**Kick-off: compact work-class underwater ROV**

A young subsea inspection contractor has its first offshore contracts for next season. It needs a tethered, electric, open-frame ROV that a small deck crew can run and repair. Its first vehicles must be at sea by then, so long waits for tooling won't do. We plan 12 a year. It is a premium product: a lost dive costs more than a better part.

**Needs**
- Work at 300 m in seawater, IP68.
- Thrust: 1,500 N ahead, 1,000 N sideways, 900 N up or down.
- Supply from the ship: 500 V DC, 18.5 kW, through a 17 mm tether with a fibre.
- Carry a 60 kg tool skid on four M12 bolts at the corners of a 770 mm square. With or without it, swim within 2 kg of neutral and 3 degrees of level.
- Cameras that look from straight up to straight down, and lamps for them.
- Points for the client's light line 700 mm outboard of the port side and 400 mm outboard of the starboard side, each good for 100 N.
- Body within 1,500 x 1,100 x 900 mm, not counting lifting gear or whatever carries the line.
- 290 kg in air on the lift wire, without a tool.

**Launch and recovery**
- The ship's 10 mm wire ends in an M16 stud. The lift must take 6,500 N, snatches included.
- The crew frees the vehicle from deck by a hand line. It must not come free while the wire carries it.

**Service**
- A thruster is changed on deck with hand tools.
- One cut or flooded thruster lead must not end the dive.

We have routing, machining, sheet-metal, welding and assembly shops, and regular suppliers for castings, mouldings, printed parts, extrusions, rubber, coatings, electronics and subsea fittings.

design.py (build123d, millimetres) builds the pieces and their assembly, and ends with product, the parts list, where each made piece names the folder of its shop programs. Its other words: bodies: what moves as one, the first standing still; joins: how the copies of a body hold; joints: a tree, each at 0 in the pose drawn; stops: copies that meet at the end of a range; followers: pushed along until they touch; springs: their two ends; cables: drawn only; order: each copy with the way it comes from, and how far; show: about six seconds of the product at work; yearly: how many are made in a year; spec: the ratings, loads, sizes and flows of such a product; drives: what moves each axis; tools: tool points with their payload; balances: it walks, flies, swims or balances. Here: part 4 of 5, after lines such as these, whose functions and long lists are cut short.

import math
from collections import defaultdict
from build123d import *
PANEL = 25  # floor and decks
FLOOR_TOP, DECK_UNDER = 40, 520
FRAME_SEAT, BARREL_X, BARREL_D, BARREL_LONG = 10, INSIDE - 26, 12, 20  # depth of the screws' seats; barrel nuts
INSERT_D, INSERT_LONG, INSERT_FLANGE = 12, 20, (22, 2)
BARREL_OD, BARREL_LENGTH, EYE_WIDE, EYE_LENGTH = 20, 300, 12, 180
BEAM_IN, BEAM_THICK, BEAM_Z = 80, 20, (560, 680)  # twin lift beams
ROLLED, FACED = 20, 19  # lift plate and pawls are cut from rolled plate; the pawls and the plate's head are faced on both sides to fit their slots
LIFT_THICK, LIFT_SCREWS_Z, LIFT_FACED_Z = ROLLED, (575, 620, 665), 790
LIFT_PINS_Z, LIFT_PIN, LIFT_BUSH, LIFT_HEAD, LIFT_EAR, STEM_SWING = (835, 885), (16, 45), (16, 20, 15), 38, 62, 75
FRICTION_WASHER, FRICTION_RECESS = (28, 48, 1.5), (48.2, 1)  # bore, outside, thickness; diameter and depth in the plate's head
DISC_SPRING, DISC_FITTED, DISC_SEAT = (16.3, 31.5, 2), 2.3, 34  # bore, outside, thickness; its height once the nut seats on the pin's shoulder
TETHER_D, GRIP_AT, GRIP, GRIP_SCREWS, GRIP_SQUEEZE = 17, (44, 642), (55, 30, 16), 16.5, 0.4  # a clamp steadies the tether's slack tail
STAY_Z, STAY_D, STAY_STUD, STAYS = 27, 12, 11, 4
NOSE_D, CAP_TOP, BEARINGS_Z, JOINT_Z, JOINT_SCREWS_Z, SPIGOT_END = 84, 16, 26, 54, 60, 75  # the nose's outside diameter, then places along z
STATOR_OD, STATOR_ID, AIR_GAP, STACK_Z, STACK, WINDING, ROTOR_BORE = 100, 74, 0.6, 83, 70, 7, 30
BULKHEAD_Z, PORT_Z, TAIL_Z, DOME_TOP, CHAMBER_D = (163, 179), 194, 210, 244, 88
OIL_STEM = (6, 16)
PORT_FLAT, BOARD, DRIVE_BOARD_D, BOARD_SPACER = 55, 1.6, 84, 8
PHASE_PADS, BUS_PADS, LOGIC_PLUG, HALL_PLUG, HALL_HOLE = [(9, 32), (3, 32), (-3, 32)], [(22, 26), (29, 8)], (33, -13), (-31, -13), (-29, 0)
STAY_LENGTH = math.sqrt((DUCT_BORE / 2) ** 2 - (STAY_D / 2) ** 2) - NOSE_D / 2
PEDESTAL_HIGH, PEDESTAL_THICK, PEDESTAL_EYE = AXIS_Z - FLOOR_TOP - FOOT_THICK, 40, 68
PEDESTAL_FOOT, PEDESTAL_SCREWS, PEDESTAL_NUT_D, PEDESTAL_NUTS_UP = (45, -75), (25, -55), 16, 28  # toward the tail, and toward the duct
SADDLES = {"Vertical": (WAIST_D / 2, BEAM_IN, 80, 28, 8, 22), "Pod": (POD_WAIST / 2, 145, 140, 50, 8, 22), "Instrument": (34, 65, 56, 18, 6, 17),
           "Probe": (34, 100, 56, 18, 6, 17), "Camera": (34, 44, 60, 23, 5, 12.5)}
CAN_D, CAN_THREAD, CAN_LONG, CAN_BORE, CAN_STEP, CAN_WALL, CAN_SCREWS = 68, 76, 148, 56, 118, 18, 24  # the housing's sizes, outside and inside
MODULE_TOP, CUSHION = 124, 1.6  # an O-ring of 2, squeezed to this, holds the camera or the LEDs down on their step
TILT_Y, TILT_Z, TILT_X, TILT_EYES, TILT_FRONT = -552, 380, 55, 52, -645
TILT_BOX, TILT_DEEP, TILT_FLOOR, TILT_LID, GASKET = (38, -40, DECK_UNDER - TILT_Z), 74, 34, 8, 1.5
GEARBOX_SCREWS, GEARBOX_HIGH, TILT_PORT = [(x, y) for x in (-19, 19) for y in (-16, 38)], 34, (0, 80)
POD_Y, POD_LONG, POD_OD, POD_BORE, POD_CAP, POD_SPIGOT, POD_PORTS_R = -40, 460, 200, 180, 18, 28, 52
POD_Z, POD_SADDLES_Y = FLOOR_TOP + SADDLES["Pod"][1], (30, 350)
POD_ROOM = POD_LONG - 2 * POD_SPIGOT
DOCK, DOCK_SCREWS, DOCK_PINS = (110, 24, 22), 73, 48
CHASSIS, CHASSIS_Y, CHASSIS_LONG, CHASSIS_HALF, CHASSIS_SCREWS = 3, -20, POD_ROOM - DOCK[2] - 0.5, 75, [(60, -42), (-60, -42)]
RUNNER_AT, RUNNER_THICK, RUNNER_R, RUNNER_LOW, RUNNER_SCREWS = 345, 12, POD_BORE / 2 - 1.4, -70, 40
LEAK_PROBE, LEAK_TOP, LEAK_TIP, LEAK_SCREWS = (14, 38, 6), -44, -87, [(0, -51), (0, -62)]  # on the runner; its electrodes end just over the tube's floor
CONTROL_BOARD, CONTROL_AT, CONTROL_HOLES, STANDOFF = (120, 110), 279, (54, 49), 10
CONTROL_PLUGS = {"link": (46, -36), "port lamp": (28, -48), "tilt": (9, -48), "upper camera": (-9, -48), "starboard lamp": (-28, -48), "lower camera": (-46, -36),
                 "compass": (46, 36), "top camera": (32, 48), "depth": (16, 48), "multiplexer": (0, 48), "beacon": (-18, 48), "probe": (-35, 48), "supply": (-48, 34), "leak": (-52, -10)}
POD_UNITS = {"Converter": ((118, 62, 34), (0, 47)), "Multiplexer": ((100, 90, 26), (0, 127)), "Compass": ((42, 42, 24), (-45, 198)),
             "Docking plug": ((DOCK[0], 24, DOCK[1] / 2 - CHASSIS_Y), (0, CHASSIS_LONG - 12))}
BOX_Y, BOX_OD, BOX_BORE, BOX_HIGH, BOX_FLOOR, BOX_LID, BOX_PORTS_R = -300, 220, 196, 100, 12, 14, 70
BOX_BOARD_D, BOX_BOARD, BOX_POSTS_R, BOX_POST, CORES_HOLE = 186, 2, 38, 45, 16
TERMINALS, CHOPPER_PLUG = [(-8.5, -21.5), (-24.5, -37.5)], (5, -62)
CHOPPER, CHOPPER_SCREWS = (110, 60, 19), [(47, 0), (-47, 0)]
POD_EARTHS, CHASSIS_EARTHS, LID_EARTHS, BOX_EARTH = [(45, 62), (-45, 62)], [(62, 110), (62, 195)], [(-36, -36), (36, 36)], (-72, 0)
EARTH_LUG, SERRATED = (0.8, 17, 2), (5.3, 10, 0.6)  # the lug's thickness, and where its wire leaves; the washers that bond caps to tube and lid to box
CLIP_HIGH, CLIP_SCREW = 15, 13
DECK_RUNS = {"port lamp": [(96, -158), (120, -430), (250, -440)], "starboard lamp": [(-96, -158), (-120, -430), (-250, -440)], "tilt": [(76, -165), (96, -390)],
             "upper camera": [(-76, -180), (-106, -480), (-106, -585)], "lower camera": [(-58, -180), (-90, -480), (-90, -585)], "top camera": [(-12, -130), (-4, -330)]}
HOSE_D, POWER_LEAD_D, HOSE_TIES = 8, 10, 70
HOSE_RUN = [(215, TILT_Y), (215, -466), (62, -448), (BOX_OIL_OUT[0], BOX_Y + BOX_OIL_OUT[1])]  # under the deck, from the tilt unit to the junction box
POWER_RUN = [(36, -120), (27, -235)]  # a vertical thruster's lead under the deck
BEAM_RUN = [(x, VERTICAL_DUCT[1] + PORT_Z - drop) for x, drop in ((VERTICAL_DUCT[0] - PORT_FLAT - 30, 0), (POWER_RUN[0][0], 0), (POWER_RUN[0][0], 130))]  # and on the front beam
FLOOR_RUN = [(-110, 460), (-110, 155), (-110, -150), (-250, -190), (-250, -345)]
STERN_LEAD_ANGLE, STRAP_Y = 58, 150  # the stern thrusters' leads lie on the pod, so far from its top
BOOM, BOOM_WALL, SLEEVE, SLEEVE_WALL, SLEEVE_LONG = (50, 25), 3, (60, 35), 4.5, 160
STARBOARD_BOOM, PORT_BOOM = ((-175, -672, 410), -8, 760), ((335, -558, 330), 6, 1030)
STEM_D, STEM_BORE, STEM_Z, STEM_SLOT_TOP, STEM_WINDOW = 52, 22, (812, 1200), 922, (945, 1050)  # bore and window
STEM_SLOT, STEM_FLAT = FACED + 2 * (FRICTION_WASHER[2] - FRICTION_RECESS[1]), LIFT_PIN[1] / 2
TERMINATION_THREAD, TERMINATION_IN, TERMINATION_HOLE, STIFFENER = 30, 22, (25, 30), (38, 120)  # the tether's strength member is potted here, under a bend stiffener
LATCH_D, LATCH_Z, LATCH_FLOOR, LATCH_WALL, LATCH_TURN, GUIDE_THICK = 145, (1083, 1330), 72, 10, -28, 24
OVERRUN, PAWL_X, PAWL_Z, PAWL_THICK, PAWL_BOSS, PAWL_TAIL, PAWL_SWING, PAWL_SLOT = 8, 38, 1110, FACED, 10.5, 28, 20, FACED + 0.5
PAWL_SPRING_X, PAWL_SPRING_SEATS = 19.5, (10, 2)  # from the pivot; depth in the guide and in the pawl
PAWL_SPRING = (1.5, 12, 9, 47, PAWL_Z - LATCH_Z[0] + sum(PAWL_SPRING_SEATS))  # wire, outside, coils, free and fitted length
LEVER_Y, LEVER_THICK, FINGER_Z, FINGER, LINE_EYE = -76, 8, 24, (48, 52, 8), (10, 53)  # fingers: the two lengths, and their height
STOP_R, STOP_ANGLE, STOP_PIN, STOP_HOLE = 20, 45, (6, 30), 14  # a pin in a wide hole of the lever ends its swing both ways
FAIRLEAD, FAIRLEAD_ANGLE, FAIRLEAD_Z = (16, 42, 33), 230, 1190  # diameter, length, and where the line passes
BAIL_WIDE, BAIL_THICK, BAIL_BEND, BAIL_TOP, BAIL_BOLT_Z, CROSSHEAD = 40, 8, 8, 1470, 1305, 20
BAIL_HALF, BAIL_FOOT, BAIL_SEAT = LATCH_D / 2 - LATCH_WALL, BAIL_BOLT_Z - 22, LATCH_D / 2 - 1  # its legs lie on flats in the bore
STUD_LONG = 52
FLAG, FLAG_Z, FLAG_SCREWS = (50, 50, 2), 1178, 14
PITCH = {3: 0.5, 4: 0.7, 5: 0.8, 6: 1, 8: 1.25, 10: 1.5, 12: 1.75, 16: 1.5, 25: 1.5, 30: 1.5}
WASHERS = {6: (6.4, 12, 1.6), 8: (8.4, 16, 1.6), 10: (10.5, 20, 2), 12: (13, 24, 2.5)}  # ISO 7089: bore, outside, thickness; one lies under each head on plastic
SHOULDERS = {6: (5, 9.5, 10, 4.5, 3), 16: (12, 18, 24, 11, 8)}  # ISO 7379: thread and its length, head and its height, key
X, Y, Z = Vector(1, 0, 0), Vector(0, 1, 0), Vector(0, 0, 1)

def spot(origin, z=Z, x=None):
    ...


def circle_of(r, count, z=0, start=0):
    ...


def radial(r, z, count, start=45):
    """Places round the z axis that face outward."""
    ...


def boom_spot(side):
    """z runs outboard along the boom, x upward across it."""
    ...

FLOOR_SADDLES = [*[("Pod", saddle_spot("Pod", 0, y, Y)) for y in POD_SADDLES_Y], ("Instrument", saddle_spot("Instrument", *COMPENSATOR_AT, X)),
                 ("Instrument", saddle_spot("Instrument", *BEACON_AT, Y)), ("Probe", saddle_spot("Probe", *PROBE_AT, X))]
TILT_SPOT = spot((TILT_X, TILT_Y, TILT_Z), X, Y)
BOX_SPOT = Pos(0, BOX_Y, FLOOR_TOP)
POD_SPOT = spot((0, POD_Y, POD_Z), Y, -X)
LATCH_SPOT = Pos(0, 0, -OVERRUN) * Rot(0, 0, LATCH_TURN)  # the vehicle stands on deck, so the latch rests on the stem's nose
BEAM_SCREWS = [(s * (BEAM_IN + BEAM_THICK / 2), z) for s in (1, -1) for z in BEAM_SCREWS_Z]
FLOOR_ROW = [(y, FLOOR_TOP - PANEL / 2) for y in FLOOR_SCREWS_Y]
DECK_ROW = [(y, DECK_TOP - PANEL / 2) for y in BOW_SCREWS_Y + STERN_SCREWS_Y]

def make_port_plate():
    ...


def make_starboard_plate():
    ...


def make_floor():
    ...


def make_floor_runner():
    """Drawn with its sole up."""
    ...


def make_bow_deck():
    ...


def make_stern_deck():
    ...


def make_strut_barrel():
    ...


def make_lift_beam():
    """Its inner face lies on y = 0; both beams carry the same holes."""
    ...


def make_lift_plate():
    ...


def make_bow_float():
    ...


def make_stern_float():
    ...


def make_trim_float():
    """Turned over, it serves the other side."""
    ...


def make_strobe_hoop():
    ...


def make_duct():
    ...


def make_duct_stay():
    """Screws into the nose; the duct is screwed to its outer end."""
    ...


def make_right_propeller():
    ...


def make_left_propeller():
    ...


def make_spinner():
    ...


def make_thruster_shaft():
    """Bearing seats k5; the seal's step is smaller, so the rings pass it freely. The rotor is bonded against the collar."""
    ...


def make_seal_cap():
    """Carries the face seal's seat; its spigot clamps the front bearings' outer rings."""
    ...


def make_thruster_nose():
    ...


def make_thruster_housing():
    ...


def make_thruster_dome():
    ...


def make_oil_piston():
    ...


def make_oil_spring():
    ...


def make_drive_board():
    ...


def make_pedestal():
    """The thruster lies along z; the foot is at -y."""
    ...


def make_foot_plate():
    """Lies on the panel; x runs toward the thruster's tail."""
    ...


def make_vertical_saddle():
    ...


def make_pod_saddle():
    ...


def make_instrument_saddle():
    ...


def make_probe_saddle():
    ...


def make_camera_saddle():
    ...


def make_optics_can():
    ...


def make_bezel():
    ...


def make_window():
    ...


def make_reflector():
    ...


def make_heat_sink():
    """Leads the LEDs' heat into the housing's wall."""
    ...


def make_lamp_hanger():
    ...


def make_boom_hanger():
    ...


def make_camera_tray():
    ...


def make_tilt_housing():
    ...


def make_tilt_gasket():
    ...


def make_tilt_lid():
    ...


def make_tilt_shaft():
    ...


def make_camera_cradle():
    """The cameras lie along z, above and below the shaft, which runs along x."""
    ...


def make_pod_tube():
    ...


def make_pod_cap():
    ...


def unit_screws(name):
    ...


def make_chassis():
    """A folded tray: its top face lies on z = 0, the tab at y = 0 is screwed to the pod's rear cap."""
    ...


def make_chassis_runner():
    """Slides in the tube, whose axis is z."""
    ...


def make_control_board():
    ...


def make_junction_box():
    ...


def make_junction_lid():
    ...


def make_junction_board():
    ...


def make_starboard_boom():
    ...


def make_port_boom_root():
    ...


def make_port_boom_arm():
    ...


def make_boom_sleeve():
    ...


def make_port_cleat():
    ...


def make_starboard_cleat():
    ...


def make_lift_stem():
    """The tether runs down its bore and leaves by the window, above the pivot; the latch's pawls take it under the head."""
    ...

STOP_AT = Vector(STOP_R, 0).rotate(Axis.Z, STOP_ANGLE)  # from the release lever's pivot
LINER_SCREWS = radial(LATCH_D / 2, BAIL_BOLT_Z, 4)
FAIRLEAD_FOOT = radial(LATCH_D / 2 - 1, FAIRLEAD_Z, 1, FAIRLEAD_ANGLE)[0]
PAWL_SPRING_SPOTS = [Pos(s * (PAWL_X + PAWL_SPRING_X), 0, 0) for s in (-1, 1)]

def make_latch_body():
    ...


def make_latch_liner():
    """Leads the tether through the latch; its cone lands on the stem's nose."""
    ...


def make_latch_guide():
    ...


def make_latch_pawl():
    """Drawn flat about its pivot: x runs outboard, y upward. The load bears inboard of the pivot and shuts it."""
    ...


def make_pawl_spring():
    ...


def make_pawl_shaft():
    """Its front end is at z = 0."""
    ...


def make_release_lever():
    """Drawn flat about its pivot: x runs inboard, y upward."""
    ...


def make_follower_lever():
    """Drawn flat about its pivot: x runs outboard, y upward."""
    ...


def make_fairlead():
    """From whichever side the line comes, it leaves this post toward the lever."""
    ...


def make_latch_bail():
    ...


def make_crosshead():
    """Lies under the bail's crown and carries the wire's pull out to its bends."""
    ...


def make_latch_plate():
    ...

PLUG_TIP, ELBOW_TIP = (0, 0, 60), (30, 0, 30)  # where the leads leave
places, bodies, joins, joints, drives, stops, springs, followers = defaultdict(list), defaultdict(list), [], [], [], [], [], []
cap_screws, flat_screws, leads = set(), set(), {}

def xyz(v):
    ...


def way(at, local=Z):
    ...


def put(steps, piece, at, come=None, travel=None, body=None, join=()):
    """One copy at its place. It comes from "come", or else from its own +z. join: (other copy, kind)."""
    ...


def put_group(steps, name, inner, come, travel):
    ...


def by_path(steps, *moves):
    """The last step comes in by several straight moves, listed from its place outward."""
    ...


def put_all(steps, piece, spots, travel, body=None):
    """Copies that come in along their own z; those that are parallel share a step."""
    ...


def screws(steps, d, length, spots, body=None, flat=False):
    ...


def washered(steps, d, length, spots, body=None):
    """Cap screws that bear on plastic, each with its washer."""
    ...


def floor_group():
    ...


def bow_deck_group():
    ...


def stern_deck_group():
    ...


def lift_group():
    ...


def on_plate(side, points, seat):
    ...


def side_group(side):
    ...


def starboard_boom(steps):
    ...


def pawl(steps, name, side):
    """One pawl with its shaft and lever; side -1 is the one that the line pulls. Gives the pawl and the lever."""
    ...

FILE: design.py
def lift_and_latch(steps):
    """The latch is built round the stem on the bench; at sea it goes on and off over the stem's nose."""
    latch, bail, foot, at, r = [], [], [], LATCH_SPOT, LATCH_D / 2
    body = put(latch, "Latch body", at, body="latch")
    bushes = put_all(latch, "Pawl bush", [at * spot((s * PAWL_X, k * PAWL_SLOT / 2, PAWL_Z), Y * k) for s in (1, -1) for k in (1, -1)], r, "latch")
    joins.extend([name, body, "press"] for name in bushes)
    liner = put(latch, "Latch liner", at, Z, 180, "latch")
    screws(latch, 6, 25, [at * p for p in LINER_SCREWS], "latch", flat=True)
    put(latch, "Latch plate", at * spot((0, -r, FLAG_Z), -Y, X), travel=10, body="latch")
    screws(latch, 4, 10, [at * spot((0, -r - FLAG[2], FLAG_Z + s * FLAG_SCREWS), -Y) for s in (1, -1)], "latch")
    put(latch, "Fairlead", at * FAIRLEAD_FOOT, travel=12, body="latch")
    stop = put(latch, "Stop pin", at * spot((STOP_AT.X - PAWL_X, LEVER_Y - LEVER_THICK + STOP_PIN[1], PAWL_Z + STOP_AT.Y), -Y), travel=25, body="latch", join=(body, "press"))
    put(bail, "Latch bail", at, body="latch")
    put(bail, "Wire socket", at * Pos(0, 0, BAIL_TOP), travel=STUD_LONG + 2, body="latch")
    put(bail, "Crosshead", at * Pos(0, 0, BAIL_TOP - BAIL_THICK), -Z, 200, "latch")
    put(bail, "Lock nut M16", at * spot((0, 0, BAIL_TOP - BAIL_THICK - CROSSHEAD), -Z), travel=180, body="latch")
    put_group(latch, "bail", bail, Z, 55)
    screws(latch, 12, 35, [at * spot((0, s * BAIL_SEAT, BAIL_BOLT_Z), Y * s) for s in (1, -1)], "latch")
    for s in (1, -1):
        put(latch, "Lock nut M12", at * spot((0, s * (BAIL_HALF - BAIL_THICK), BAIL_BOLT_Z), Y * -s), body="latch")
        by_path(latch, way(at, Y * -s) * 18, Z * 60, way(at, X) * 100)

    mast = []
    stem = put(mast, "Lift stem", Location(), body="stem")
    put(mast, "Tether termination", Pos(0, 0, STEM_Z[1]), travel=TERMINATION_IN + 2, body="stem")
    put_group(latch, "stem", mast, -Z, 250)
    joints.append({"name": "stem", "type": "hinge", "on": "frame", "moves": "stem", "at": [0, 0, LIFT_PINS_Z[0]], "axis": [1, 0, 0], "range": [-STEM_SWING, STEM_SWING],
                   "holds_by": ["Friction washer-1", stem]})
    joints.append({"name": "latch", "type": "slide", "on": "stem", "moves": "latch", "at": [0, 0, PAWL_Z], "axis": [0, 0, 1], "range": [0, OVERRUN], "holds_by": "load"})
    names = "release pawl", "follower pawl"
    (first, lever), (second, follower) = [pawl(latch, name, side) for name, side in zip(names, (-1, 1))]
    put(foot, "Latch guide", at * Pos(0, 0, LATCH_Z[0] - GUIDE_THICK), body="latch")
    for name, p in zip(names, PAWL_SPRING_SPOTS):
        seat = at * p * Pos(0, 0, LATCH_Z[0] - PAWL_SPRING_SEATS[0])
        springs.append({"copy": put(foot, "Pawl spring", seat, travel=15, body="latch"), "from": ["latch", xyz(seat.position)], "to": [name, xyz(seat.position + Z * PAWL_SPRING[4])]})
    put_group(latch, "guide", foot, -Z, 310)
    washered(latch, 6, 25, [at * p * Rot(180, 0, 0) for p in circle_of(r - 10, 3, LATCH_Z[0] - GUIDE_THICK + 10, 90)], "latch")
    stops.extend([{"joint": "latch", "at": 0, "between": [liner, stem]}, {"joint": "latch", "at": OVERRUN, "between": [first, stem]},
                  {"joint": names[0], "at": 0, "between": [first, stem]}, {"joint": names[0], "at": PAWL_SWING, "between": [lever, stop]},
                  {"joint": names[1], "at": 0, "between": [second, stem]}])
    followers.append({"joint": names[1], "between": [follower, lever], "toward": -1})

    on_pivot = lambda side, out: spot((side * out, 0, LIFT_PINS_Z[0]), X * side)
    put_all(steps, "Friction washer", [on_pivot(s, FACED / 2 - FRICTION_RECESS[1]) for s in (1, -1)], 10)
    put_group(steps, "stem and latch", latch, Z, 110)
    put(steps, "Disc spring", on_pivot(-1, STEM_FLAT - DISC_FITTED), travel=10, body="stem")
    _, upper = put_all(steps, "Stem pin", [spot((-STEM_FLAT, 0, z), -X) for z in LIFT_PINS_Z], 70, "stem")
    put(steps, "Disc spring", on_pivot(1, STEM_FLAT - DISC_FITTED), travel=24, body="stem")
    put(steps, "Washer M12", on_pivot(1, STEM_FLAT), travel=22, body="stem")
    put_all(steps, "Lock nut M12", [on_pivot(1, STEM_FLAT + WASHERS[12][2]), spot((STEM_FLAT, 0, LIFT_PINS_Z[1]), X)], 22, "stem")
    stops.extend({"joint": "stem", "at": s * STEM_SWING, "between": [upper, "Lift plate-1"]} for s in (1, -1))


def vehicle():
    steps = []
    put_group(steps, "floor", floor_group(), Z, 0)
    put_group(steps, "starboard side", side_group(-1), -X, 120)
    washered(steps, 8, 55, on_plate(-1, FLOOR_ROW, FRAME_SEAT))
    for name, group, rise in (("bow deck", bow_deck_group(), 420), ("stern deck", stern_deck_group(), 580)):
        put_group(steps, name, group, Z, rise)
        by_path(steps, X * 28, Z * rise)
    washered(steps, 8, 55, on_plate(-1, DECK_ROW, FRAME_SEAT))
    put_group(steps, "lift frame", lift_group(), Z, 320)
    washered(steps, 8, 40, on_plate(-1, BEAM_SCREWS, FRAME_SEAT))
    put_group(steps, "port side", side_group(1), X, 120)
    washered(steps, 8, 55, on_plate(1, FLOOR_ROW + DECK_ROW, FRAME_SEAT))
    washered(steps, 8, 40, on_plate(1, BEAM_SCREWS, FRAME_SEAT))
    starboard_boom(steps)
    lift_and_latch(steps)
    return steps


UNDER_FLOOR = PANEL + WASHERS[8][2]
OIL_PORT, BOX_ELBOWS = 5, {0: Y, 3: (-1, 1, 0), 4: -Y, 6: (1, -2, 0), 7: X}
CHASSIS_SPOT = Pos(0, POD_Y + POD_LONG - POD_SPIGOT, POD_Z + CHASSIS_Y) * Rot(0, 0, 180)
thrusters, optics = {}, {}
order = vehicle()


# ================================================================ cables
# Rails
#   500 V DC, 37 A, floating: from the surface unit, whose stop button opens its contactor, down the tether to the junction board's screw terminals;
#          from there through a 10 A fuse to each thruster (6 A) and a 2 A fuse to the pod. A chopper burns what braking gives back, from 580 V;
#          fuses and board headers bear 600 V, and bridges, capacitors, converter and subsea connectors 900 V or more.
#   24 V, 12 A, isolated from the 500 V: from the pod's converter to the control board, and through a fuse for each outlet to lamps, tilt motor, cameras and instruments.
#   15 V, 1.3 A, isolated from the 24 V: from the control board, by the pod's link and the junction board's rings, and through a 375 mA fuse in each pole
#          of each outlet, to an isolating converter on each drive board.
#   Earth: a core of the tether, bonded to the junction box's lid and the pod's front cap by their studs, and by a core of its lead to the connector's shell on each
#          thruster, camera, lamp and the tilt unit. Wires go on from the lid to the box's floor, and from the front cap, by the docking connector's leading contact,
#          to the chassis and the rear cap; serrated washers bond the tube to both caps. Two wires bond box and pod to the lift beams, so the anodes protect all these housings.
#   5 V: made on each board for its controller, line drivers and Hall sensors.
# Drivers and inputs
#   Thruster motors: the 1200 V 15 A bridge under each drive board, by three phase wires; Hall sensors by the Hall lead; commands in the thruster's lead,
#          by an RS-485 line of their own that is isolated at both ends; each outlet hangs on it by two fusible resistors, so a shorted lead silences no other.
#          The control board holds the six to 12 kW together.
#   Tilt motor and its angle sensor: the control board's H-bridge and an analogue input, by the tilt lead. The worm holds it, so there is no brake.
#   Lamps: a MOSFET dimmer each, by the lamp leads. Cameras: 24 V and video by their leads; the colour camera's zoom and focus by a serial pair of its own.
#   Video and commands: the multiplexer's fibre, through the docking connector, the hybrid lead and the junction box to the tether's fibre.
#   Depth sensor, compass, beacon and probe: the control board's inputs, by their own leads. The strobes have their own cells.
#   Leak and vacuum alarms: the control board's inputs, from the probe on the chassis's runner by its lead, and from a pressure sensor on the board.
cables = []


def course(d, corners, bend=4, body="frame", at=Location()):
    """Straight runs between the corners, with bends of so many diameters' radius."""
    points = [(at * Pos(c)).position for c in corners]
    ways = [(b - a).normalized() for a, b in zip(points, points[1:])]
    through = [(points[0], ways[0])]
    for p, before, after in zip(points[1:], ways, ways[1:]):
        back = bend * d * math.tan(math.radians(before.get_angle(after)) / 2)
        through += [(p - before * back, before), (p + after * back, after)]
    through.append((points[-1], ways[-1]))
    kept = [t for t, later in zip(through, through[1:]) if (t[0] - later[0]).length > 0.1 * d] + through[-1:]
    return [[body, xyz(p), xyz(w)] for p, w in kept]


def cable(d, corners, finish="black rubber", bend=4, body="frame", at=Location(), then=()):
    """then: points on another body."""
    cables.append({"d": d, "finish": finish, "through": course(d, corners, bend, body, at) + list(then)})


def out_of(label, by=0):
    _, tip, heading = leads[label]
    return tip + heading * by


def lead(d, start, end, via, side=1, first=40, last=40, bend=4):
    """From plug to plug; side -1 mirrors the way."""
    cable(d, [out_of(start), out_of(start, first), *[(side * x, y, z) for x, y, z in via], out_of(end, last), out_of(end)], bend=bend)


def under_deck(name):
    return [(x, y, UNDER_DECK) for x, y in DECK_RUNS[name]]


UNDER_DECK = DECK_UNDER - CLIP_HIGH
ON_POD = (POD_SPOT * Rot(0, 0, STERN_LEAD_ANGLE) * Pos(0, (POD_OD + POWER_LEAD_D) / 2, 0)).position
for side, label, (bow, stern, vertical, lamp) in ((1, "port", (6, 7, 1, 5)), (-1, "starboard", (4, 3, 2, 4))):
    lead(POWER_LEAD_D, f"box {bow}", f"{label} bow propeller", [], side, 30, 66)
    lead(POWER_LEAD_D, f"box {stern}", f"{label} stern propeller", [(135, -190, 184), *[(ON_POD.X, y, ON_POD.Z) for y in (-75, 200)]], side, 42, 50)
    x, beside_beam = POWER_RUN[0][0], CLIP_HIGH - BEAM_IN
    lead(POWER_LEAD_D, f"box {vertical}", f"{label} vertical propeller", [(*POWER_RUN[0], UNDER_DECK), (x, beside_beam, UNDER_DECK), (x, beside_beam, BEAM_RUN[1][1])],
         side, UNDER_DECK - out_of(f"box {vertical}").Z, -beside_beam - ELBOW_TIP[0], 3.2)
    lead(8, f"pod {lamp}", f"{label} lamp", [(*DECK_RUNS["port lamp"][0], 140), *under_deck("port lamp")], side, 40, 70)
lead(12, "box 0", "pod 0", [], first=25, last=25)
lead(8, "pod 1", "tilt", [(*DECK_RUNS["tilt"][0], 300), *under_deck("tilt"), (110, -430, 462)], last=82)
lead(8, "pod 8", "top camera", [(26, 550, 305), (-12, 440, 305), (-12, 120, 305), (-12, 120, UNDER_DECK), *under_deck("top camera"), (0, -380, 494)], first=52)
for (_, at), end, start, via in ((FLOOR_SADDLES[4], 106, "pod 6", [(-116, 534, 150), (-116, 440, 140), (-108, 370, 140)]),
                                (FLOOR_SADDLES[3], -105, "pod 7", [(-70, 570, 130), *[(x, y, FLOOR_TOP + CLIP_HIGH) for x, y in FLOOR_RUN], (-335, -345, 105)])):
    cable(8, [out_of(start), out_of(start, 36 if end > 0 else 70), *via, (at * Pos(0, 0, end)).position])
# The tilting cameras' leads are clipped over the tilt axis: the loops below serve the whole range, and are too short to reach the bow thruster's intake.
for start, end, low in (("pod 2", "upper camera", 440), ("pod 3", "lower camera", 410)):
    (body, tip, heading), (x, y) = leads[end], DECK_RUNS[end][-1]
    cable(8, [out_of(start), out_of(start, 40 if tip.Z > TILT_Z else 72), *[(DECK_RUNS[end][0][0], -170, 300)] * (tip.Z > TILT_Z), *under_deck(end), (x, y, low), (x, y + 40, low - 24)],
          then=[[body, xyz(tip), xyz(-heading)]])

# The compensator keeps the oil in the junction box, and through it in the tilt unit, a third of a bar over the sea.
# Its hose comes back over it, under two ties, with enough length to move it for trimming.
SPOUT = (FLOOR_SADDLES[2][1] * Pos(0, 0, 125)).position
on_top = [(x, SPOUT.Y, SPOUT.Z + SADDLES["Instrument"][0] + HOSE_D / 2 + 3 * (x == 0)) for x in (HOSE_TIES + 30, HOSE_TIES - 15, 0, 15 - HOSE_TIES, -HOSE_TIES - 55)]
cable(HOSE_D, [SPOUT, SPOUT + X * 145, SPOUT + (145, -58, 6), *on_top, (-27, -440, 230), out_of("oil in", 46), out_of("oil in")], "grey rubber", 3.2)
cable(HOSE_D, [out_of("tilt oil"), (*HOSE_RUN[0], TILT_Z), *[(x, y, UNDER_DECK) for x, y in HOSE_RUN], out_of("oil out")], "grey rubber", 3.5)

# Tether, lift wire, and the lines of the latch and the booms. The first three go on to the ship.
GLAND_END, TETHER_TOP = (0, BOX_Y, FLOOR_TOP + BOX_HIGH + BOX_LID - 12), 1890
beside_bail = [(LATCH_SPOT * Pos(p)).position for p in ((-46, -20, TETHER_TOP), (-29, -22, 1790), (8, -24, 1650), (40, -22, 1540), (46, -8, 1440), (0, 0, 1360))]
# The tether's tail hangs free beside the stem's pivot, and only bends there as the stem swings.
TAIL_X, TAIL_FREE = STEM_D + 2, 70
cable(TETHER_D, [*beside_bail, (0, 0, 1040), (TAIL_X, 0, 960), (TAIL_X, 0, LIFT_PINS_Z[0] + TAIL_FREE)], "#e6c319 rubber", body="stem",
      then=course(TETHER_D, [(TAIL_X, 6, LIFT_PINS_Z[0] - TAIL_FREE), *[(LIFT_THICK / 2 + GRIP[2], GRIP_AT[0], z) for z in (690, 390)], (0, BOX_Y, 390), GLAND_END]))
cable(10, [(0, 0, BAIL_TOP + 178), (0, 0, TETHER_TOP)], "steel", body="latch", at=LATCH_SPOT)
PORT_TIP = (boom_spot(1) * Pos(0, 0, PORT_BOOM[2] - 90)).position
LINE = "#e3e66a plastic"
for sag in (0, 22):
    cable(5, [PORT_TIP - (0, BOOM[1] / 2, sag / 3), PORT_TIP - (0, 40, sag / 3), (974, -600, 356 - sag), (448, -672, 352 - sag), (107, -720, 376 - sag / 2), (-29, -720 - sag / 3, 409), (-63, -720, 461 - sag / 2),
              (-120, -690, 455 - sag), (-175, -682, 428 - sag)], LINE)
cable(4, [PORT_TIP - Z * 27, PORT_TIP - (6, 0, 70), PORT_TIP - (0, 0, 125)], LINE)
# The deck crew open the pawls by this line.
through_post = [(LATCH_SPOT * FAIRLEAD_FOOT * Pos(0, y, FAIRLEAD[2])).position for y in (-14, 14)]
cable(3, [(-975, -820, 350), (-465, -350, 850), *through_post], LINE, 3, "latch",
      then=[["release pawl", xyz((LATCH_SPOT * Pos(LINE_EYE[0] - PAWL_X, LEVER_Y - LEVER_THICK, PAWL_Z + LINE_EYE[1])).position), xyz(way(LATCH_SPOT, Y))]])

# Inside the thrusters: bus and logic from the connector to the drive board, phases and Hall lead through the bulkhead.
TOP, HALL_Z = BULKHEAD_Z[1] + BOARD_SPACER + BOARD, STACK_Z + STACK + WINDING + 1
for at in thrusters.values():
    for x, y in PHASE_PADS:
        cable(1.6, [(x, y, TOP), (x, y, STACK_Z + STACK + 3), (x, math.sqrt((STATOR_ID / 2 + 1.3) ** 2 - x**2), STACK_Z + STACK + 3)], "red rubber", 3.1, at=at)
    cable(2, [(*HALL_PLUG, TOP + 7), (*HALL_PLUG, TOP + 14), (-29, 1, TOP + 14), (-27, -1, HALL_Z), (-STATOR_ID / 2, -5.5, HALL_Z)], "grey rubber", 3.1, at=at)
    for (x, y), aside, finish in zip(BUS_PADS, (5, 1.5), ("red rubber", "black rubber")):
        cable(2, [(PORT_FLAT - 11, aside, PORT_Z + 4), (39, aside, PORT_Z + 4), (x, y, PORT_Z + 4), (x, y, TOP)], finish, 3.1, at=at)
    cable(2, [(PORT_FLAT - 11, -3, PORT_Z + 5), (39, -3, PORT_Z + 5), (*LOGIC_PLUG, PORT_Z + 10), (*LOGIC_PLUG, TOP + 7)], "grey rubber", 3.1, at=at)

# Inside the cameras, the lamps and the tilt unit.
for at, kind, body in optics.values():
    cable(4, [(0, 0, 11), (0, 0, MODULE_TOP - 2 if kind == "lamp" else 36)], "grey rubber", body=body, at=at)
cable(4, [(*TILT_PORT, TILT_DEEP + TILT_LID - 9.7), (*TILT_PORT, TILT_FLOOR + 35)], "grey rubber", at=TILT_SPOT)

# Inside the junction box: each connector's tails drop to the terminal under it.
BOX_BOARD_TOP = BOX_HIGH - BOX_POST
for k, p in enumerate(circle_of(BOX_PORTS_R, 8, 0, 22.5)):
    if k != OIL_PORT:
        cable(6, [(0, 0, BOX_HIGH + BOX_LID - 11), (0, 0, BOX_BOARD_TOP + 10)], "grey rubber", at=BOX_SPOT * p)
GLAND_TAIL, UNDER_BOARD = BOX_HIGH + BOX_LID - 12, BOX_BOARD_TOP - BOX_BOARD
for (x, y), aside, finish in zip(TERMINALS, (2.7, -2.7), ("red rubber", "black rubber")):
    cable(5, [(aside, 0, GLAND_TAIL), (aside, 0, UNDER_BOARD - 11), (x, y, UNDER_BOARD - 11 + 3 * (aside > 0))], finish, 3, at=BOX_SPOT)
hybrid = circle_of(BOX_PORTS_R - 5, 1, 0, 22.5)[0].position
cable(2, [(2, 5, GLAND_TAIL), (2, 5, BOX_HIGH - 26), hybrid + Z * (BOX_HIGH - 26), hybrid + Z * (GLAND_TAIL + 1)], "yellow plastic", 10, at=BOX_SPOT)  # the tether's fibre
LOW = BOX_FLOOR + 10  # the chopper's lead is long enough to lift the lid
cable(4, [(0, CHOPPER[1] / 2, LOW), (0, 58, LOW), (70, 45, LOW), (70, -45, LOW), (*CHOPPER_PLUG, LOW), (*CHOPPER_PLUG, UNDER_BOARD - 10)], "red rubber", 3.2, at=BOX_SPOT)
EARTH = "#7ab317 rubber"
cable(2.5, [out_of("tether earth"), out_of("tether earth", 6), (-14, BOX_Y - 14, FLOOR_TOP + BOX_HIGH - 12), (-2, BOX_Y - 6, FLOOR_TOP + BOX_HIGH - 12), (-2, BOX_Y - 6, FLOOR_TOP + BOX_HIGH + 2)], EARTH, 3)
RIM = (BOX_BORE + BOX_BOARD_D) / 4  # the box's earth wire passes the board's rim, and is long enough to lift the lid
round_box = [(BOX_SPOT * Rot(0, 0, angle) * Pos(r, 0, z)).position for r, angle, z in ((79, 45, 80), (RIM, 45, 66), (RIM, 45, 30), (88, 85, 16), (88, 125, 16))]
cable(2.5, [out_of("lid earth"), out_of("lid earth", 11), *round_box, out_of("box earth", 25), out_of("box earth")], EARTH, 3)

# Bonding wires, from the lid and the pod to the anodes' beams.
cable(4, [out_of("box bond"), out_of("box bond", 16), (0, -175, 300), (-52, -90, 470), out_of("front beam", 15), out_of("front beam")], EARTH, 3.2)
cable(4, [out_of("pod bond"), out_of("pod bond", 38), (52, 90, 320), out_of("aft beam", 15), out_of("aft beam")], EARTH, 3.2)

# Inside the pod, in the chassis's frame: from the rear cap's connectors, the docking plug and the units to the control board's plugs.
ON_BOARD = STANDOFF + BOARD + 7
REAR_WALL = -POD_SPIGOT - POD_CAP + 11
FRONT_WALL = POD_ROOM - REAR_WALL
inner_ports = [(p.position.X, p.position.Y - CHASSIS_Y) for p in circle_of(POD_PORTS_R, 6)]


def to_plug(name, high):
    x, y = CONTROL_PLUGS[name]
    return [(-x, CONTROL_AT - y, high), (-x, CONTROL_AT - y, ON_BOARD)]


def on_unit(name, high, x=0, y=0):
    (_, _, top), (u, v) = POD_UNITS[name]
    return [(u + x, v + y, top), (u + x, v + y, high)]


def pod_wire(*corners):
    cable(3, corners, "grey rubber", 3.2, at=CHASSIS_SPOT)


for (x, z), name in zip(inner_ports, ("link", "tilt", "upper camera", "lower camera", "starboard lamp", "port lamp")):
    level = min(max(z, 13), 27)
    pod_wire((-x, FRONT_WALL, z), *[(-x, POD_ROOM + 24, z), (-x, POD_ROOM + 9, level)] * (level != z), (-x, POD_ROOM, level))
    pod_wire(*on_unit("Docking plug", 48, -CONTROL_PLUGS[name][0], -5), *to_plug(name, 48))
for (x, z), name, high in zip(inner_ports[:3] + inner_ports[4:5], ("probe", "beacon", "top camera", "depth"), (56, 65, 65, 50)):
    rise = [(x, -22, z), (x, -12, 8), (x / 2, 6, high)] if z < 0 else [(x, -16, z), *[(x, 6, high)] * (z < 30)]
    pod_wire((x, REAR_WALL, z), *rise, *to_plug(name, high))
for aside, x, unit, high in ((-4, -50, "Converter", 84), (4, -38, "Multiplexer", 74)):  # 500 V, and the fibre
    pod_wire(*[(aside - POD_PORTS_R, y, -CHASSIS_Y + aside / 2) for y in (FRONT_WALL, POD_ROOM)])
    pod_wire(*on_unit("Docking plug", high, x, 5), *on_unit(unit, high, x + 6)[::-1])
cable(2.5, [out_of("pod earth"), out_of("pod earth", 10), *[(CHASSIS_SPOT * Pos(x, POD_ROOM + y, z)).position for x, y, z in ((-12, -12, 72), (-36, 6, 44), (-50, 24, 25.5), (-50, -REAR_WALL, 25.5))]], EARTH, 3)
on_chassis = lambda *corners: [(CHASSIS_SPOT * Pos(p)).position for p in corners]
cable(2.5, [out_of("dock earth"), out_of("dock earth", POD_EARTHS[1][1] - EARTH_LUG[1] - DOCK[1] / 2)], EARTH, 3)
cable(2.5, [out_of("chassis forward"), out_of("chassis forward", 4), *on_chassis((66, 230, 4), (66, CHASSIS_LONG - 12, 12), (DOCK[0] / 2, CHASSIS_LONG - 12, 12))], EARTH, 3)
cable(2.5, [out_of("chassis aft"), out_of("chassis aft", 6), *on_chassis((66, 70, 8), (66, 30, 12), (66, 12, 32), (47, 10, 42)), out_of("rear cap earth", 9), out_of("rear cap earth")], EARTH, 3)
pod_wire(*on_unit("Converter", 46, 48), *to_plug("supply", 46))
pod_wire(*on_unit("Multiplexer", 38, 0, 25), *to_plug("multiplexer", 38))
pod_wire(*on_unit("Compass", 42), *to_plug("compass", 42))
round_rim = [(0, LEAK_TOP - CHASSIS_Y), (0, -11), (CHASSIS_HALF + 4, -11), (CHASSIS_HALF + 4, 40)]
pod_wire(*[(x, RUNNER_AT - (RUNNER_THICK + LEAK_PROBE[2]) / 2, z) for x, z in round_rim], *to_plug("leak", 40))


# ================================================================ the pieces
def made(folder, material, finish, **more):
    return {"folder": folder, "material": material, "finish": finish, **more}


def bought(name, material, finish, **more):
    return {"bought": name, "material": material, "finish": finish, **more}


def thread(male, d, start, end, pitch=None, at=(0, 0)):
    return {"male": male, "d": d, "pitch": pitch or PITCH[d], "from": [*at, start], "to": [*at, end]}

def unit_threads(name):
    x, y = POD_UNITS[name][1]
    return [thread(False, 4, 0, 9, at=(u - x, v - y)) for u, v in unit_screws(name)]


def shoulder_thread(d, length):
    size, long = SHOULDERS[d][:2]
    return thread(True, size, -length, -length - long)


def cross_thread(d, across, long):
    return {"male": False, "d": d, "pitch": PITCH[d], "from": [-across / 2, 0, -long / 2], "to": [across / 2, 0, -long / 2]}


def stay_threads():
    return [{"male": False, "d": 6, "pitch": 1, "from": xyz(p.position), "to": xyz((p * Pos(0, 0, -STAY_STUD - 2)).position)} for p in radial(NOSE_D / 2, STAY_Z, STAYS)]


def copies(piece, part):
    return [at * part for at in places[piece]]


# Screws that go into metal, and have no lock nut, are set with locking compound; those of earth lugs and serrated washers with conductive grease.
pieces = {
    "Port plate": made("port_plate", "PP", "white plastic"),
    "Starboard plate": made("starboard_plate", "PP", "white plastic"),
    "Floor": made("floor", "PP", "white plastic"),
    "Floor runner": made("floor_runner", "PP", "white plastic"),
    "Bow deck": made("bow_deck", "PP", "white plastic"),
    "Stern deck": made("stern_deck", "PP", "white plastic"),
    "Strut barrel": made("strut_barrel", "stainless steel 316", "stainless steel"),
    "Lift beam": made("lift_beam", "aluminium 6061-T6", "black anodised"),
    "Lift plate": made("lift_plate", "stainless steel 316", "stainless steel"),
    "Bow float": made("bow_float", "foam", "#f2c200 paint"),
    "Stern float": made("stern_float", "foam", "#f2c200 paint"),
    "Trim float": made("trim_float", "foam", "black paint"),
    "Strobe hoop": made("strobe_hoop", "aluminium 6061-T6", "aluminium"),
    "Duct": made("duct", "PA6", "black plastic"),
    "Duct stay": made("duct_stay", "aluminium 6061-T6", "black anodised", threads=[thread(True, 6, -2, -STAY_STUD), thread(False, 5, STAY_LENGTH, STAY_LENGTH - 13)]),
    "Right propeller": made("right_propeller", "PA12", "#6a1016 plastic"),
    "Left propeller": made("left_propeller", "PA12", "#6a1016 plastic"),
    "Spinner": made("spinner", "acetal (POM)", "black plastic"),
    "Thruster shaft": made("thruster_shaft", "stainless steel 316", "stainless steel"),
    "Seal cap": made("seal_cap", "aluminium 6061-T6", "black anodised"),
    "Thruster nose": made("thruster_nose", "aluminium 6061-T6", "black anodised", threads=stay_threads()),
    "Thruster housing": made("thruster_housing", "aluminium 6061-T6", "black anodised"),
    "Thruster dome": made("thruster_dome", "aluminium 6061-T6", "black anodised"),
    "Oil piston": made("oil_piston", "acetal (POM)", "white plastic"),
    "Oil spring": made("oil_spring", "stainless steel 316", "stainless steel"),
    "Drive board": made("drive_board", "FR4", "green"),
    "Pedestal": made("pedestal", "acetal (POM)", "white plastic"),
    "Foot plate": made("foot_plate", "aluminium 6061-T6", "black anodised"),
    "Vertical saddle": made("vertical_saddle", "acetal (POM)", "black plastic"),
    "Pod saddle": made("pod_saddle", "acetal (POM)", "white plastic"),
    "Instrument saddle": made("instrument_saddle", "acetal (POM)", "white plastic"),
    "Probe saddle": made("probe_saddle", "acetal (POM)", "black plastic"),
    "Camera saddle": made("camera_saddle", "acetal (POM)", "black plastic"),
    "Optics can": made("optics_can", "aluminium 6061-T6", "black anodised", threads=[thread(True, CAN_THREAD, CAN_LONG, CAN_LONG - 14, 1.5)]),
    "Bezel": made("bezel", "aluminium 6061-T6", "black anodised", threads=[thread(False, CAN_THREAD, CAN_LONG - 14, CAN_LONG + 4, 1.5)]),
    "Window": made("window", "acrylic", "clear"),
    "Reflector": made("reflector", "aluminium 6061-T6", "aluminium"),
    "Lens shade": made("reflector", "aluminium 6061-T6", "dark grey anodised aluminium"),
    "Heat sink": made("heat_sink", "aluminium 6061-T6", "aluminium"),
    "Lamp hanger": made("lamp_hanger", "stainless steel 316", "stainless steel"),
    "Boom hanger": made("boom_hanger", "stainless steel 316", "stainless steel"),
    "Camera tray": made("camera_tray", "stainless steel 316", "stainless steel"),
    "Tilt housing": made("tilt_housing", "aluminium 6061-T6", "black anodised"),
    "Tilt gasket": made("tilt_gasket", "rubber NBR", "black rubber"),
    "Tilt lid": made("tilt_lid", "aluminium 6061-T6", "black anodised"),
    "Tilt shaft": made("tilt_shaft", "stainless steel 316", "stainless steel"),
    "Camera cradle": made("camera_cradle", "acetal (POM)", "black plastic"),
    "Pod tube": made("pod_tube", "aluminium 6061-T6", "black anodised"),
    "Pod cap": made("pod_cap", "aluminium 6061-T6", "black anodised"),
    "Chassis": made("chassis", "aluminium 5052-H32", "aluminium"),
    "Chassis runner": made("chassis_runner", "acetal (POM)", "white plastic"),
    "Control board": made("control_board", "FR4", "green"),
    "Junction box": made("junction_box", "aluminium 6061-T6", "black anodised"),
    "Junction lid": made("junction_lid", "aluminium 6061-T6", "black anodised"),
    "Junction board": made("junction_board", "FR4", "green"),
    "Starboard boom": made("starboard_boom", "aluminium 6061-T6", "black anodised"),
    "Port boom root": made("port_boom_root", "aluminium 6061-T6", "black anodised"),
    "Port boom arm": made("port_boom_arm", "aluminium 6061-T6", "black anodised"),
    "Boom sleeve": made("boom_sleeve", "aluminium 6061-T6", "dark grey anodised aluminium"),
    "Port cleat": made("port_cleat", "aluminium 6061-T6", "black anodised"),
    "Starboard cleat": made("starboard_cleat", "aluminium 6061-T6", "black anodised"),
    "Lift stem": made("lift_stem", "stainless steel 316", "stainless steel", threads=[thread(False, TERMINATION_THREAD, STEM_Z[1], STEM_Z[1] - TERMINATION_HOLE[0])]),
    "Latch body": made("latch_body", "stainless steel 316", "stainless steel"),
    "Latch guide": made("latch_guide", "acetal (POM)", "black plastic"),
    "Latch liner": made("latch_liner", "acetal (POM)", "black plastic"),
    "Latch pawl": made("latch_pawl", "stainless steel 316", "stainless steel"),
    "Pawl shaft": made("pawl_shaft", "stainless steel 316", "stainless steel"),
    "Pawl spring": made("pawl_spring", "stainless steel 316", "stainless steel"),
    "Release lever": made("release_lever", "stainless steel 316", "stainless steel"),
    "Follower lever": made("follower_lever", "stainless steel 316", "stainless steel"),
    "Fairlead": made("fairlead", "stainless steel 316", "stainless steel", threads=[thread(True, 8, -2, -8.5)]),
    "Latch bail": made("latch_bail", "stainless steel 316", "stainless steel"),
    "Crosshead": made("crosshead", "stainless steel 316", "stainless steel"),
    "Latch plate": made("latch_plate", "aluminium 5052-H32", "yellow paint"),
    "Motor stator": bought("frameless brushless motor 100 x 70, oil-immersed, 500 V 6 A, 14 N m at 1500 rpm, Hall sensors", "laminated silicon steel", "steel", grams=1950),
    "Motor windings": bought("frameless brushless motor 100 x 70, oil-immersed, 500 V 6 A, 14 N m at 1500 rpm, Hall sensors", "copper, potted", "copper", grams=270),
    "Motor Hall board": bought("frameless brushless motor 100 x 70, oil-immersed, 500 V 6 A, 14 N m at 1500 rpm, Hall sensors", "glass-epoxy board", "green", grams=4),
    "Motor rotor": bought("frameless brushless motor 100 x 70, oil-immersed, 500 V 6 A, 14 N m at 1500 rpm, Hall sensors", "steel with neodymium magnets", "nickel", grams=1800),
    "Bearing 6004 inner ring": {"bought": "BEARING 6004"},
    "Bearing 6004 outer ring": {"bought": "BEARING 6004"},
    "Bearing 6002 inner ring": {"bought": "BEARING 6002"},
    "Bearing 6002 outer ring": {"bought": "BEARING 6002"},
    "Bearing 6003 inner ring": {"bought": "BEARING 6003"},
    "Bearing 6003 outer ring": {"bought": "BEARING 6003"},
    "Shaft seal": bought("mechanical face seal 17 x 35, silicon carbide faces, NBR bellows, 316 spring, 6 bar, both ways round", "rubber NBR", "black rubber", grams=22),
    "Seal seat": bought("mechanical face seal 17 x 35, silicon carbide faces, NBR bellows, 316 spring, 6 bar, both ways round", "silicon carbide in a rubber cup", "dark grey plastic", grams=14),
    "Tilt seal": bought("rotary shaft seal 17 x 30 x 7, type A, nbr", "rubber NBR", "black rubber", grams=7),
    "Circlip": bought("shaft circlip DIN 471 20 x 1.2, groove 19 x 1.3, stainless", "stainless spring steel 301", "stainless steel", grams=1.3, flexible=True),
    "Seal cap O-ring": bought("ORING 38.8x2", "rubber NBR", "black rubber"),
    "Nose O-ring": bought("ORING 96x2.5", "rubber NBR", "black rubber"),
    "Window O-ring": bought("ORING 52.7x2", "rubber NBR", "black rubber"),
    "Cushion O-ring": bought("ORING 51x2", "rubber NBR", "black rubber"),
    "Pod O-ring": bought("ORING 175.1x3", "rubber NBR", "black rubber"),
    "Lid O-ring": bought("ORING 191.1x3", "rubber NBR", "black rubber"),
    "Diaphragm": bought("rolling diaphragm 80 x 66, fabric-reinforced NBR", "rubber NBR", "black rubber", grams=20),
    "Bridge module": bought("three-phase IGBT module IM818-LCC, 1200 V 15 A, with gate drivers and thermistor", "epoxy", "black plastic", grams=7),
    "Brake chopper": bought("potted brake chopper with resistor, 900 V, switches at 580 V, 12 A, 400 J a stop", "aluminium", "aluminium", grams=290),
    "Drive pin": bought("ISO2338 6x35", "stainless steel 316", "stainless steel"),
    "Cradle pin": bought("grooved pin ISO 8740 6 x 60, stainless", "stainless steel 316", "stainless steel", grams=13),
    "Tilt stop pin": bought("grooved pin ISO 8740 8 x 40, stainless", "stainless steel 316", "stainless steel", grams=15.5),
    "Camera dowel": bought("ISO2338 4x10", "stainless steel 316", "stainless steel"),
    "Panel dowel": bought("ISO2338 8x30", "stainless steel 316", "stainless steel"),
    "Pawl pin": bought("grooved pin ISO 8740 4 x 20, stainless", "stainless steel 316", "stainless steel", grams=2),
    "Stop pin": bought("grooved pin ISO 8740 6 x 30, stainless", "stainless steel 316", "stainless steel", grams=6.5),
    "Propeller screw": bought("socket cap screw M6 x 30, stainless, with nylon locking patch, DIN 267-28", "stainless steel 316", "stainless steel", grams=8.5, threads=[thread(True, 6, 0, -30)]),
    "Piston stem": bought("shoulder screw ISO 7379 6 x 16, M5, stainless, with nylon locking patch", "stainless steel 316", "stainless steel", grams=7, threads=[shoulder_thread(*OIL_STEM)]),
    "Stem pin": bought("shoulder screw ISO 7379 16 x 45, M12, stainless A4-70", "stainless steel 316", "stainless steel", grams=122, threads=[shoulder_thread(*LIFT_PIN)]),
    "Stem bush": bought("plain bush ISO 4379 16 x 20 x 15, bronze, bore E7 when fitted", "phosphor bronze", "bronze", grams=15),
    "Friction washer": bought("thrust washer 28 x 48 x 1.5, solid bronze, run dry", "phosphor bronze", "bronze", grams=16),
    "Disc spring": bought("disc spring DIN 2093, 31.5 x 16.3 x 2, free height 2.75, stainless 17-7 PH, 4700 N at 2.3", "stainless steel", "stainless steel", grams=9),
    "Pawl bush": bought("plain bush ISO 4379 12 x 14 x 20, bronze, bore E7 when fitted", "phosphor bronze", "bronze", grams=7),
    "Flanged insert": bought("knurled press-in insert M8, 12 x 20, flange 22, stainless", "stainless steel 316", "stainless steel", grams=15, threads=[thread(False, 8, -INSERT_LONG, INSERT_FLANGE[1])]),
    "Crush tube": bought("spacer sleeve 12 x 8.4 x 35, stainless A4", "stainless steel 316", "stainless steel", grams=16),
    "Cable clip": bought("screw-on stand-off cable clip for 8 mm", "PA6", "black plastic", grams=2),
    "Power clip": bought("screw-on stand-off cable clip for 10 mm", "PA6", "black plastic", grams=2),
    "Hose tie": bought("cable tie 7.6 x 300, nylon, 540 N", "PA6", "black plastic", grams=4, flexible=True),
    "Lead strap": bought("cable tie 7.6 x 750, nylon, 540 N", "PA6", "black plastic", grams=9, flexible=True),
    "Tether clamp": bought("heavy clamp half DIN 3015-2 size 3, for 17 mm, ribbed, black polypropylene", "PP", "black plastic", grams=18),
    "Clamp cover": bought("cover plate for heavy clamp DIN 3015-2 size 3, 55 x 30 x 8, stainless A4", "stainless steel 316", "stainless steel", grams=93),
    "Bulkhead connector": bought("subsea bulkhead connector M16 x 1.5, 6 pins, keyed, 60 V 5 A, with face O-ring", "stainless steel 316", "stainless steel", grams=45, threads=[thread(True, 16, 0, -11), thread(True, 16, 20, 7)]),
    "Straight plug": bought("subsea cable plug, straight, 6 pins, keyed, 60 V 5 A, with locking sleeve", "polyurethane", "black plastic", grams=40, threads=[thread(False, 16, 6, 20)]),
    "Elbow plug": bought("subsea cable plug, right-angled, 6 pins, keyed, 60 V 5 A, with locking sleeve", "polyurethane", "black plastic", grams=40, threads=[thread(False, 16, 6, 20)]),
    "Power connector": bought("subsea bulkhead connector M16 x 1.5, nose 18, 8 pins, keyed, 1000 V 10 A, with face O-ring", "stainless steel 316", "stainless steel", grams=50, threads=[thread(True, 16, 0, -11), thread(True, 18, 20, 7, 1.5)]),
    "Straight power plug": bought("subsea cable plug, straight, nose 18, 8 pins, keyed, 1000 V 10 A, with locking sleeve", "polyurethane", "black plastic", grams=45, threads=[thread(False, 18, 6, 20, 1.5)]),
    "Elbow power plug": bought("subsea cable plug, right-angled, nose 18, 8 pins, keyed, 1000 V 10 A, with locking sleeve", "polyurethane", "black plastic", grams=45, threads=[thread(False, 18, 6, 20, 1.5)]),
    "Hybrid connector": bought("subsea electro-optical bulkhead connector M16 x 1.5, nose 22, 1 single-mode fibre with an ST socket inside and 7 pins, keyed, 1000 V 5 A, with face O-ring", "stainless steel 316", "stainless steel",
                               grams=80, threads=[thread(True, 16, 0, -11), thread(True, 22, 20, 7, 1.5)]),
    "Straight hybrid plug": bought("subsea electro-optical cable plug, straight, nose 22, 1 single-mode fibre and 7 pins, keyed, 1000 V 5 A", "polyurethane", "black plastic", grams=60, threads=[thread(False, 22, 6, 20, 1.5)]),
    "Elbow hybrid plug": bought("subsea electro-optical cable plug, right-angled, nose 22, 1 single-mode fibre and 7 pins, keyed, 1000 V 5 A", "polyurethane", "black plastic", grams=60, threads=[thread(False, 22, 6, 20, 1.5)]),
    "Docking plug": bought("blind-mate rack connector, plug with guide pins: 24 pins 5 A, 2 pins 1000 V, a leading earth contact, 1 single-mode fibre", "PC", "grey plastic", grams=90, threads=unit_threads("Docking plug")),
    "Docking socket": bought("blind-mate rack connector, floating socket: 24 pins 5 A, 2 pins 1000 V, a leading earth contact, 1 single-mode fibre", "PC", "grey plastic", grams=80),
    "Tether termination": bought("potted strength termination M30 x 1.5 for 17 mm aramid tether, 20 kN, with polyurethane bend stiffener", "stainless steel 316", "black plastic", grams=260,
                                 threads=[thread(True, TERMINATION_THREAD, 0, -TERMINATION_IN)]),
    "Oil plug": bought("screw plug M10 with bonded seal", "stainless steel 316", "stainless steel", grams=12, threads=[thread(True, 10, 0, -10)]),
    "Fill valve": bought("self-sealing oil fill and drain coupling M10, 100 bar, with bonded seal and sealing cap", "stainless steel 316", "stainless steel", grams=22, threads=[thread(True, 10, 0, -10)]),
    "Port plug": bought("screw plug M16 x 1.5 with O-ring", "stainless steel 316", "stainless steel", grams=45, threads=[thread(True, 16, 0, -11)]),
    "Depth sensor": bought("pressure sensor 0 to 35 bar, 24 V, 4 to 20 mA, M16 x 1.5", "stainless steel 316", "stainless steel", grams=90, threads=[thread(True, 16, 0, -11)]),
    "Hose nipple": bought("compression fitting M16 x 1.5 for 8 mm hose, with bonded seal", "stainless steel 316", "stainless steel", grams=60, threads=[thread(True, 16, 0, -11)]),
    "Tether gland": bought("subsea cable gland M25 x 1.5 for 17 mm tether, with strain grip and bend restrictor", "stainless steel 316", "stainless steel", grams=220, threads=[thread(True, 25, 0, -12)]),
    "Colour camera": bought("colour zoom camera module 24 V 5 W, zoom and focus by RS-485, round case 55 x 97", "aluminium", "dark grey plastic", grams=280),
    "Mono camera": bought("low-light camera module 24 V 4 W, round case 55 x 97", "aluminium", "dark grey plastic", grams=260),
    "LED array": bought("dimmable LED array 24 V 30 W on an aluminium board 55", "aluminium", "white plastic", grams=22),
    "Tilt gearmotor": bought("worm gear motor for use in oil, 24 V 1.2 A, 4 rpm, 10 N m, self-locking, hollow D-shaft, with angle sensor", "zinc alloy", "zinc alloy", grams=780),
    "Tilt gearmotor output": bought("worm gear motor for use in oil, 24 V 1.2 A, 4 rpm, 10 N m, self-locking, hollow D-shaft, with angle sensor", "steel", "steel", grams=45),
    "Multiplexer": bought("fibre-optic video and data multiplexer 24 V 8 W", "aluminium", "aluminium", grams=300, threads=unit_threads("Multiplexer")),
    "Converter": bought("isolated DC/DC converter 500 V (300 to 900 V) to 24 V, 300 W, fused", "aluminium", "aluminium", grams=520, threads=unit_threads("Converter")),
    "Compass": bought("compass with rate gyro, 24 V 1 W, RS-485", "aluminium", "aluminium", grams=70, threads=unit_threads("Compass")),
    "Leak probe": bought("water leak probe, potted in epoxy, two electrodes, with lead and JST XH plug", "epoxy", "black plastic", grams=6),
    "Strobe": bought("subsea LED strobe with its own cells, 300 m", "acetal (POM)", "black plastic", grams=130, threads=[thread(False, 4, 0, 10, at=(s * 12, 0)) for s in (1, -1)]),
    "Compensator": bought("spring-loaded oil compensator 0.4 l, 0.3 bar", "acetal (POM)", "black plastic", grams=1200),
    "Beacon": bought("acoustic positioning beacon 24 V 5 W, 300 m", "aluminium", "#e8561a plastic", grams=1500),
    "Probe": bought("cathodic potential probe unit 24 V 1 W, 300 m", "acetal (POM)", "#e8561a plastic", grams=900),
    "Trim weight": bought("lead trim weight 3 kg", "lead", "grey paint", grams=3050),
    "Anode": bought("zinc button anode 50", "zinc", "zinc", grams=195),
    "Wire socket": bought("swaged swivel stud terminal M16 for 10 mm wire rope", "stainless steel 316", "stainless steel", grams=800, threads=[thread(True, 16, 0, -STUD_LONG, 2)]),
    "Eye bolt": bought("eye bolt DIN 444 M10 x 180", "stainless steel 316", "stainless steel", grams=125, threads=[thread(True, 10, -EYE_LENGTH + 60, -EYE_LENGTH)]),
    "Barrel nut": bought("cross dowel barrel nut M8, 12 x 20, slotted", "stainless steel 316", "stainless steel", grams=14, threads=[cross_thread(8, BARREL_D, BARREL_LONG)]),
    "Pedestal nut": bought("cross dowel barrel nut M10, 16 x 40, slotted", "stainless steel 316", "stainless steel", grams=54, threads=[cross_thread(10, PEDESTAL_NUT_D, PEDESTAL_THICK)]),
    "Standoff M3": bought("hexagon standoff M3 x 10, female-female", "brass", "brass", grams=1.8, threads=[thread(False, 3, 0, 5), thread(False, 3, 10, 5)]),
    "Standoff M4": bought("hexagon standoff M4 x 45, male-female", "brass", "brass", grams=15, threads=[thread(False, 4, 0, 10), thread(True, 4, BOX_POST, BOX_POST + 6)]),
    "Board spacer": bought("spacer sleeve 6 x 3.2 x 8", "PA6", "white plastic", grams=0.2),
    "Washer M6": bought("ISO7089 M6", "stainless steel 316", "stainless steel"),
    "Washer M8": bought("ISO7089 M8", "stainless steel 316", "stainless steel"),
    "Washer M10": bought("ISO7089 M10", "stainless steel 316", "stainless steel"),
    "Washer M12": bought("ISO7089 M12", "stainless steel 316", "stainless steel"),
    "Thermal pad": bought("thermal pad 55 x 0.5, self-adhesive", "silicone", "grey rubber", grams=2),
    "Earth lug": bought("crimp ring terminal M4, serrated, 2.5-6 mm2", "copper", "tin", grams=1),
    "Serrated washer": bought("serrated lock washer DIN 6798 A 5.3, stainless", "stainless steel 316", "stainless steel", grams=0.3),
    "Wide washer": bought("large washer ISO7093 M10, 30 x 2.5", "stainless steel 316", "stainless steel", grams=12),
    "Jam nut M10": bought("ISO4032 M10", "stainless steel 316", "stainless steel"),
    "Lock nut M8": bought("ISO7040 M8", "stainless steel 316", "stainless steel"),
    "Lock nut M10": bought("ISO7040 M10", "stainless steel 316", "stainless steel"),
    "Lock nut M12": bought("ISO7040 M12", "stainless steel 316", "stainless steel"),
    "Lock nut M16": bought("ISO7040 M16", "stainless steel 316", "stainless steel"),
    "Pedestal band": bought("worm-drive band clamp 12 mm, 110 to 130", "stainless steel 316", "stainless steel", grams=29, flexible=True),
    "Vertical band": bought("worm-drive band clamp 12 mm, 120 to 140", "stainless steel 316", "stainless steel", grams=31, flexible=True),
    "Pod band": bought("worm-drive band clamp 12 mm, 230 to 250", "stainless steel 316", "stainless steel", grams=50, flexible=True),
    "Instrument band": bought("worm-drive band clamp 12 mm, 80 to 100", "stainless steel 316", "stainless steel", grams=24, flexible=True),
    "Probe band": bought("worm-drive band clamp 12 mm, 100 to 120", "stainless steel 316", "stainless steel", grams=28, flexible=True),
    "Camera band": bought("worm-drive band clamp 12 mm, 70 to 90", "stainless steel 316", "stainless steel", grams=22, flexible=True),
    "Cradle band": bought("worm-drive band clamp 12 mm, 130 to 150", "stainless steel 316", "stainless steel", grams=31, flexible=True),
    "Sleeve band": bought("worm-drive band clamp 12 mm, 50 to 70", "stainless steel 316", "stainless steel", grams=18, flexible=True),
    "Boom band": bought("worm-drive band clamp 12 mm, 40 to 60", "stainless steel 316", "stainless steel", grams=16, flexible=True),
    **{f"Cap screw M{d}x{length}": bought(f"ISO4762 M{d}x{length}", "stainless steel 316", "stainless steel") for d, length in sorted(cap_screws)},
    **{f"Flat screw M{d}x{length}": bought(f"ISO10642 M{d}x{length}", "stainless steel 316", "stainless steel") for d, length in sorted(flat_screws)},
}

if __name__ == "__main__":
    assembly = Compound(children=[
        *copies("Port plate", make_port_plate()),  # Port plate
        *copies("Starboard plate", make_starboard_plate()),  # Starboard plate
        *copies("Floor", make_floor()),  # Floor
        *copies("Floor runner", make_floor_runner()),  # Floor runner
        *copies("Bow deck", make_bow_deck()),  # Bow deck
        *copies("Stern deck", make_stern_deck()),  # Stern deck
        *copies("Strut barrel", make_strut_barrel()),  # Strut barrel
        *copies("Lift beam", make_lift_beam()),  # Lift beam
        *copies("Lift plate", make_lift_plate()),  # Lift plate
        *copies("Bow float", make_bow_float()),  # Bow float
        *copies("Stern float", make_stern_float()),  # Stern float
        *copies("Trim float", make_trim_float()),  # Trim float
        *copies("Strobe hoop", make_strobe_hoop()),  # Strobe hoop
        *copies("Duct", make_duct()),  # Duct
        *copies("Duct stay", make_duct_stay()),  # Duct stay
        *copies("Right propeller", make_right_propeller()),  # Right propeller
        *copies("Left propeller", make_left_propeller()),  # Left propeller
        *copies("Spinner", make_spinner()),  # Spinner
        *copies("Thruster shaft", make_thruster_shaft()),  # Thruster shaft
        *copies("Seal cap", make_seal_cap()),  # Seal cap
        *copies("Thruster nose", make_thruster_nose()),  # Thruster nose
        *copies("Thruster housing", make_thruster_housing()),  # Thruster housing
        *copies("Thruster dome", make_thruster_dome()),  # Thruster dome
        *copies("Oil piston", make_oil_piston()),  # Oil piston
        *copies("Oil spring", make_oil_spring()),  # Oil spring
        *copies("Drive board", make_drive_board()),  # Drive board
        *copies("Pedestal", make_pedestal()),  # Pedestal
        *copies("Foot plate", make_foot_plate()),  # Foot plate
        *copies("Vertical saddle", make_vertical_saddle()),  # Vertical saddle
        *copies("Pod saddle", make_pod_saddle()),  # Pod saddle
        *copies("Instrument saddle", make_instrument_saddle()),  # Instrument saddle
        *copies("Probe saddle", make_probe_saddle()),  # Probe saddle
        *copies("Camera saddle", make_camera_saddle()),  # Camera saddle
        *copies("Optics can", make_optics_can()),  # Optics can
        *copies("Bezel", make_bezel()),  # Bezel
        *copies("Window", make_window()),  # Window
        *copies("Reflector", make_reflector()),  # Reflector
        *copies("Lens shade", make_reflector()),  # Lens shade
        *copies("Heat sink", make_heat_sink()),  # Heat sink
        *copies("Lamp hanger", make_lamp_hanger()),  # Lamp hanger
        *copies("Boom hanger", make_boom_hanger()),  # Boom hanger
        *copies("Camera tray", make_camera_tray()),  # Camera tray
        *copies("Tilt housing", make_tilt_housing()),  # Tilt housing
        *copies("Tilt gasket", make_tilt_gasket()),  # Tilt gasket
        *copies("Tilt lid", make_tilt_lid()),  # Tilt lid
        *copies("Tilt shaft", make_tilt_shaft()),  # Tilt shaft
        *copies("Camera cradle", make_camera_cradle()),  # Camera cradle
        *copies("Pod tube", make_pod_tube()),  # Pod tube
        *copies("Pod cap", make_pod_cap()),  # Pod cap
        *copies("Chassis", make_chassis()),  # Chassis
        *copies("Chassis runner", make_chassis_runner()),  # Chassis runner
        *copies("Control board", make_control_board()),  # Control board
        *copies("Junction box", make_junction_box()),  # Junction box
        *copies("Junction lid", make_junction_lid()),  # Junction lid
        *copies("Junction board", make_junction_board()),  # Junction board
        *copies("Starboard boom", make_starboard_boom()),  # Starboard boom
        *copies("Port boom root", make_port_boom_root()),  # Port boom root
        *copies("Port boom arm", make_port_boom_arm()),  # Port boom arm
        *copies("Boom sleeve", make_boom_sleeve()),  # Boom sleeve
        *copies("Port cleat", make_port_cleat()),  # Port cleat
        *copies("Starboard cleat", make_starboard_cleat()),  # Starboard cleat
        *copies("Lift stem", make_lift_stem()),  # Lift stem
        *copies("Latch body", make_latch_body()),  # Latch body
        *copies("Latch guide", make_latch_guide()),  # Latch guide
        *copies("Latch liner", make_latch_liner()),  # Latch liner
        *copies("Latch pawl", make_latch_pawl()),  # Latch pawl
        *copies("Pawl shaft", make_pawl_shaft()),  # Pawl shaft
        *copies("Pawl spring", make_pawl_spring()),  # Pawl spring
        *copies("Release lever", make_release_lever()),  # Release lever
        *copies("Follower lever", make_follower_lever()),  # Follower lever
        *copies("Fairlead", make_fairlead()),  # Fairlead
        *copies("Latch bail", make_latch_bail()),  # Latch bail
        *copies("Crosshead", make_crosshead()),  # Crosshead
        *copies("Latch plate", make_latch_plate()),  # Latch plate
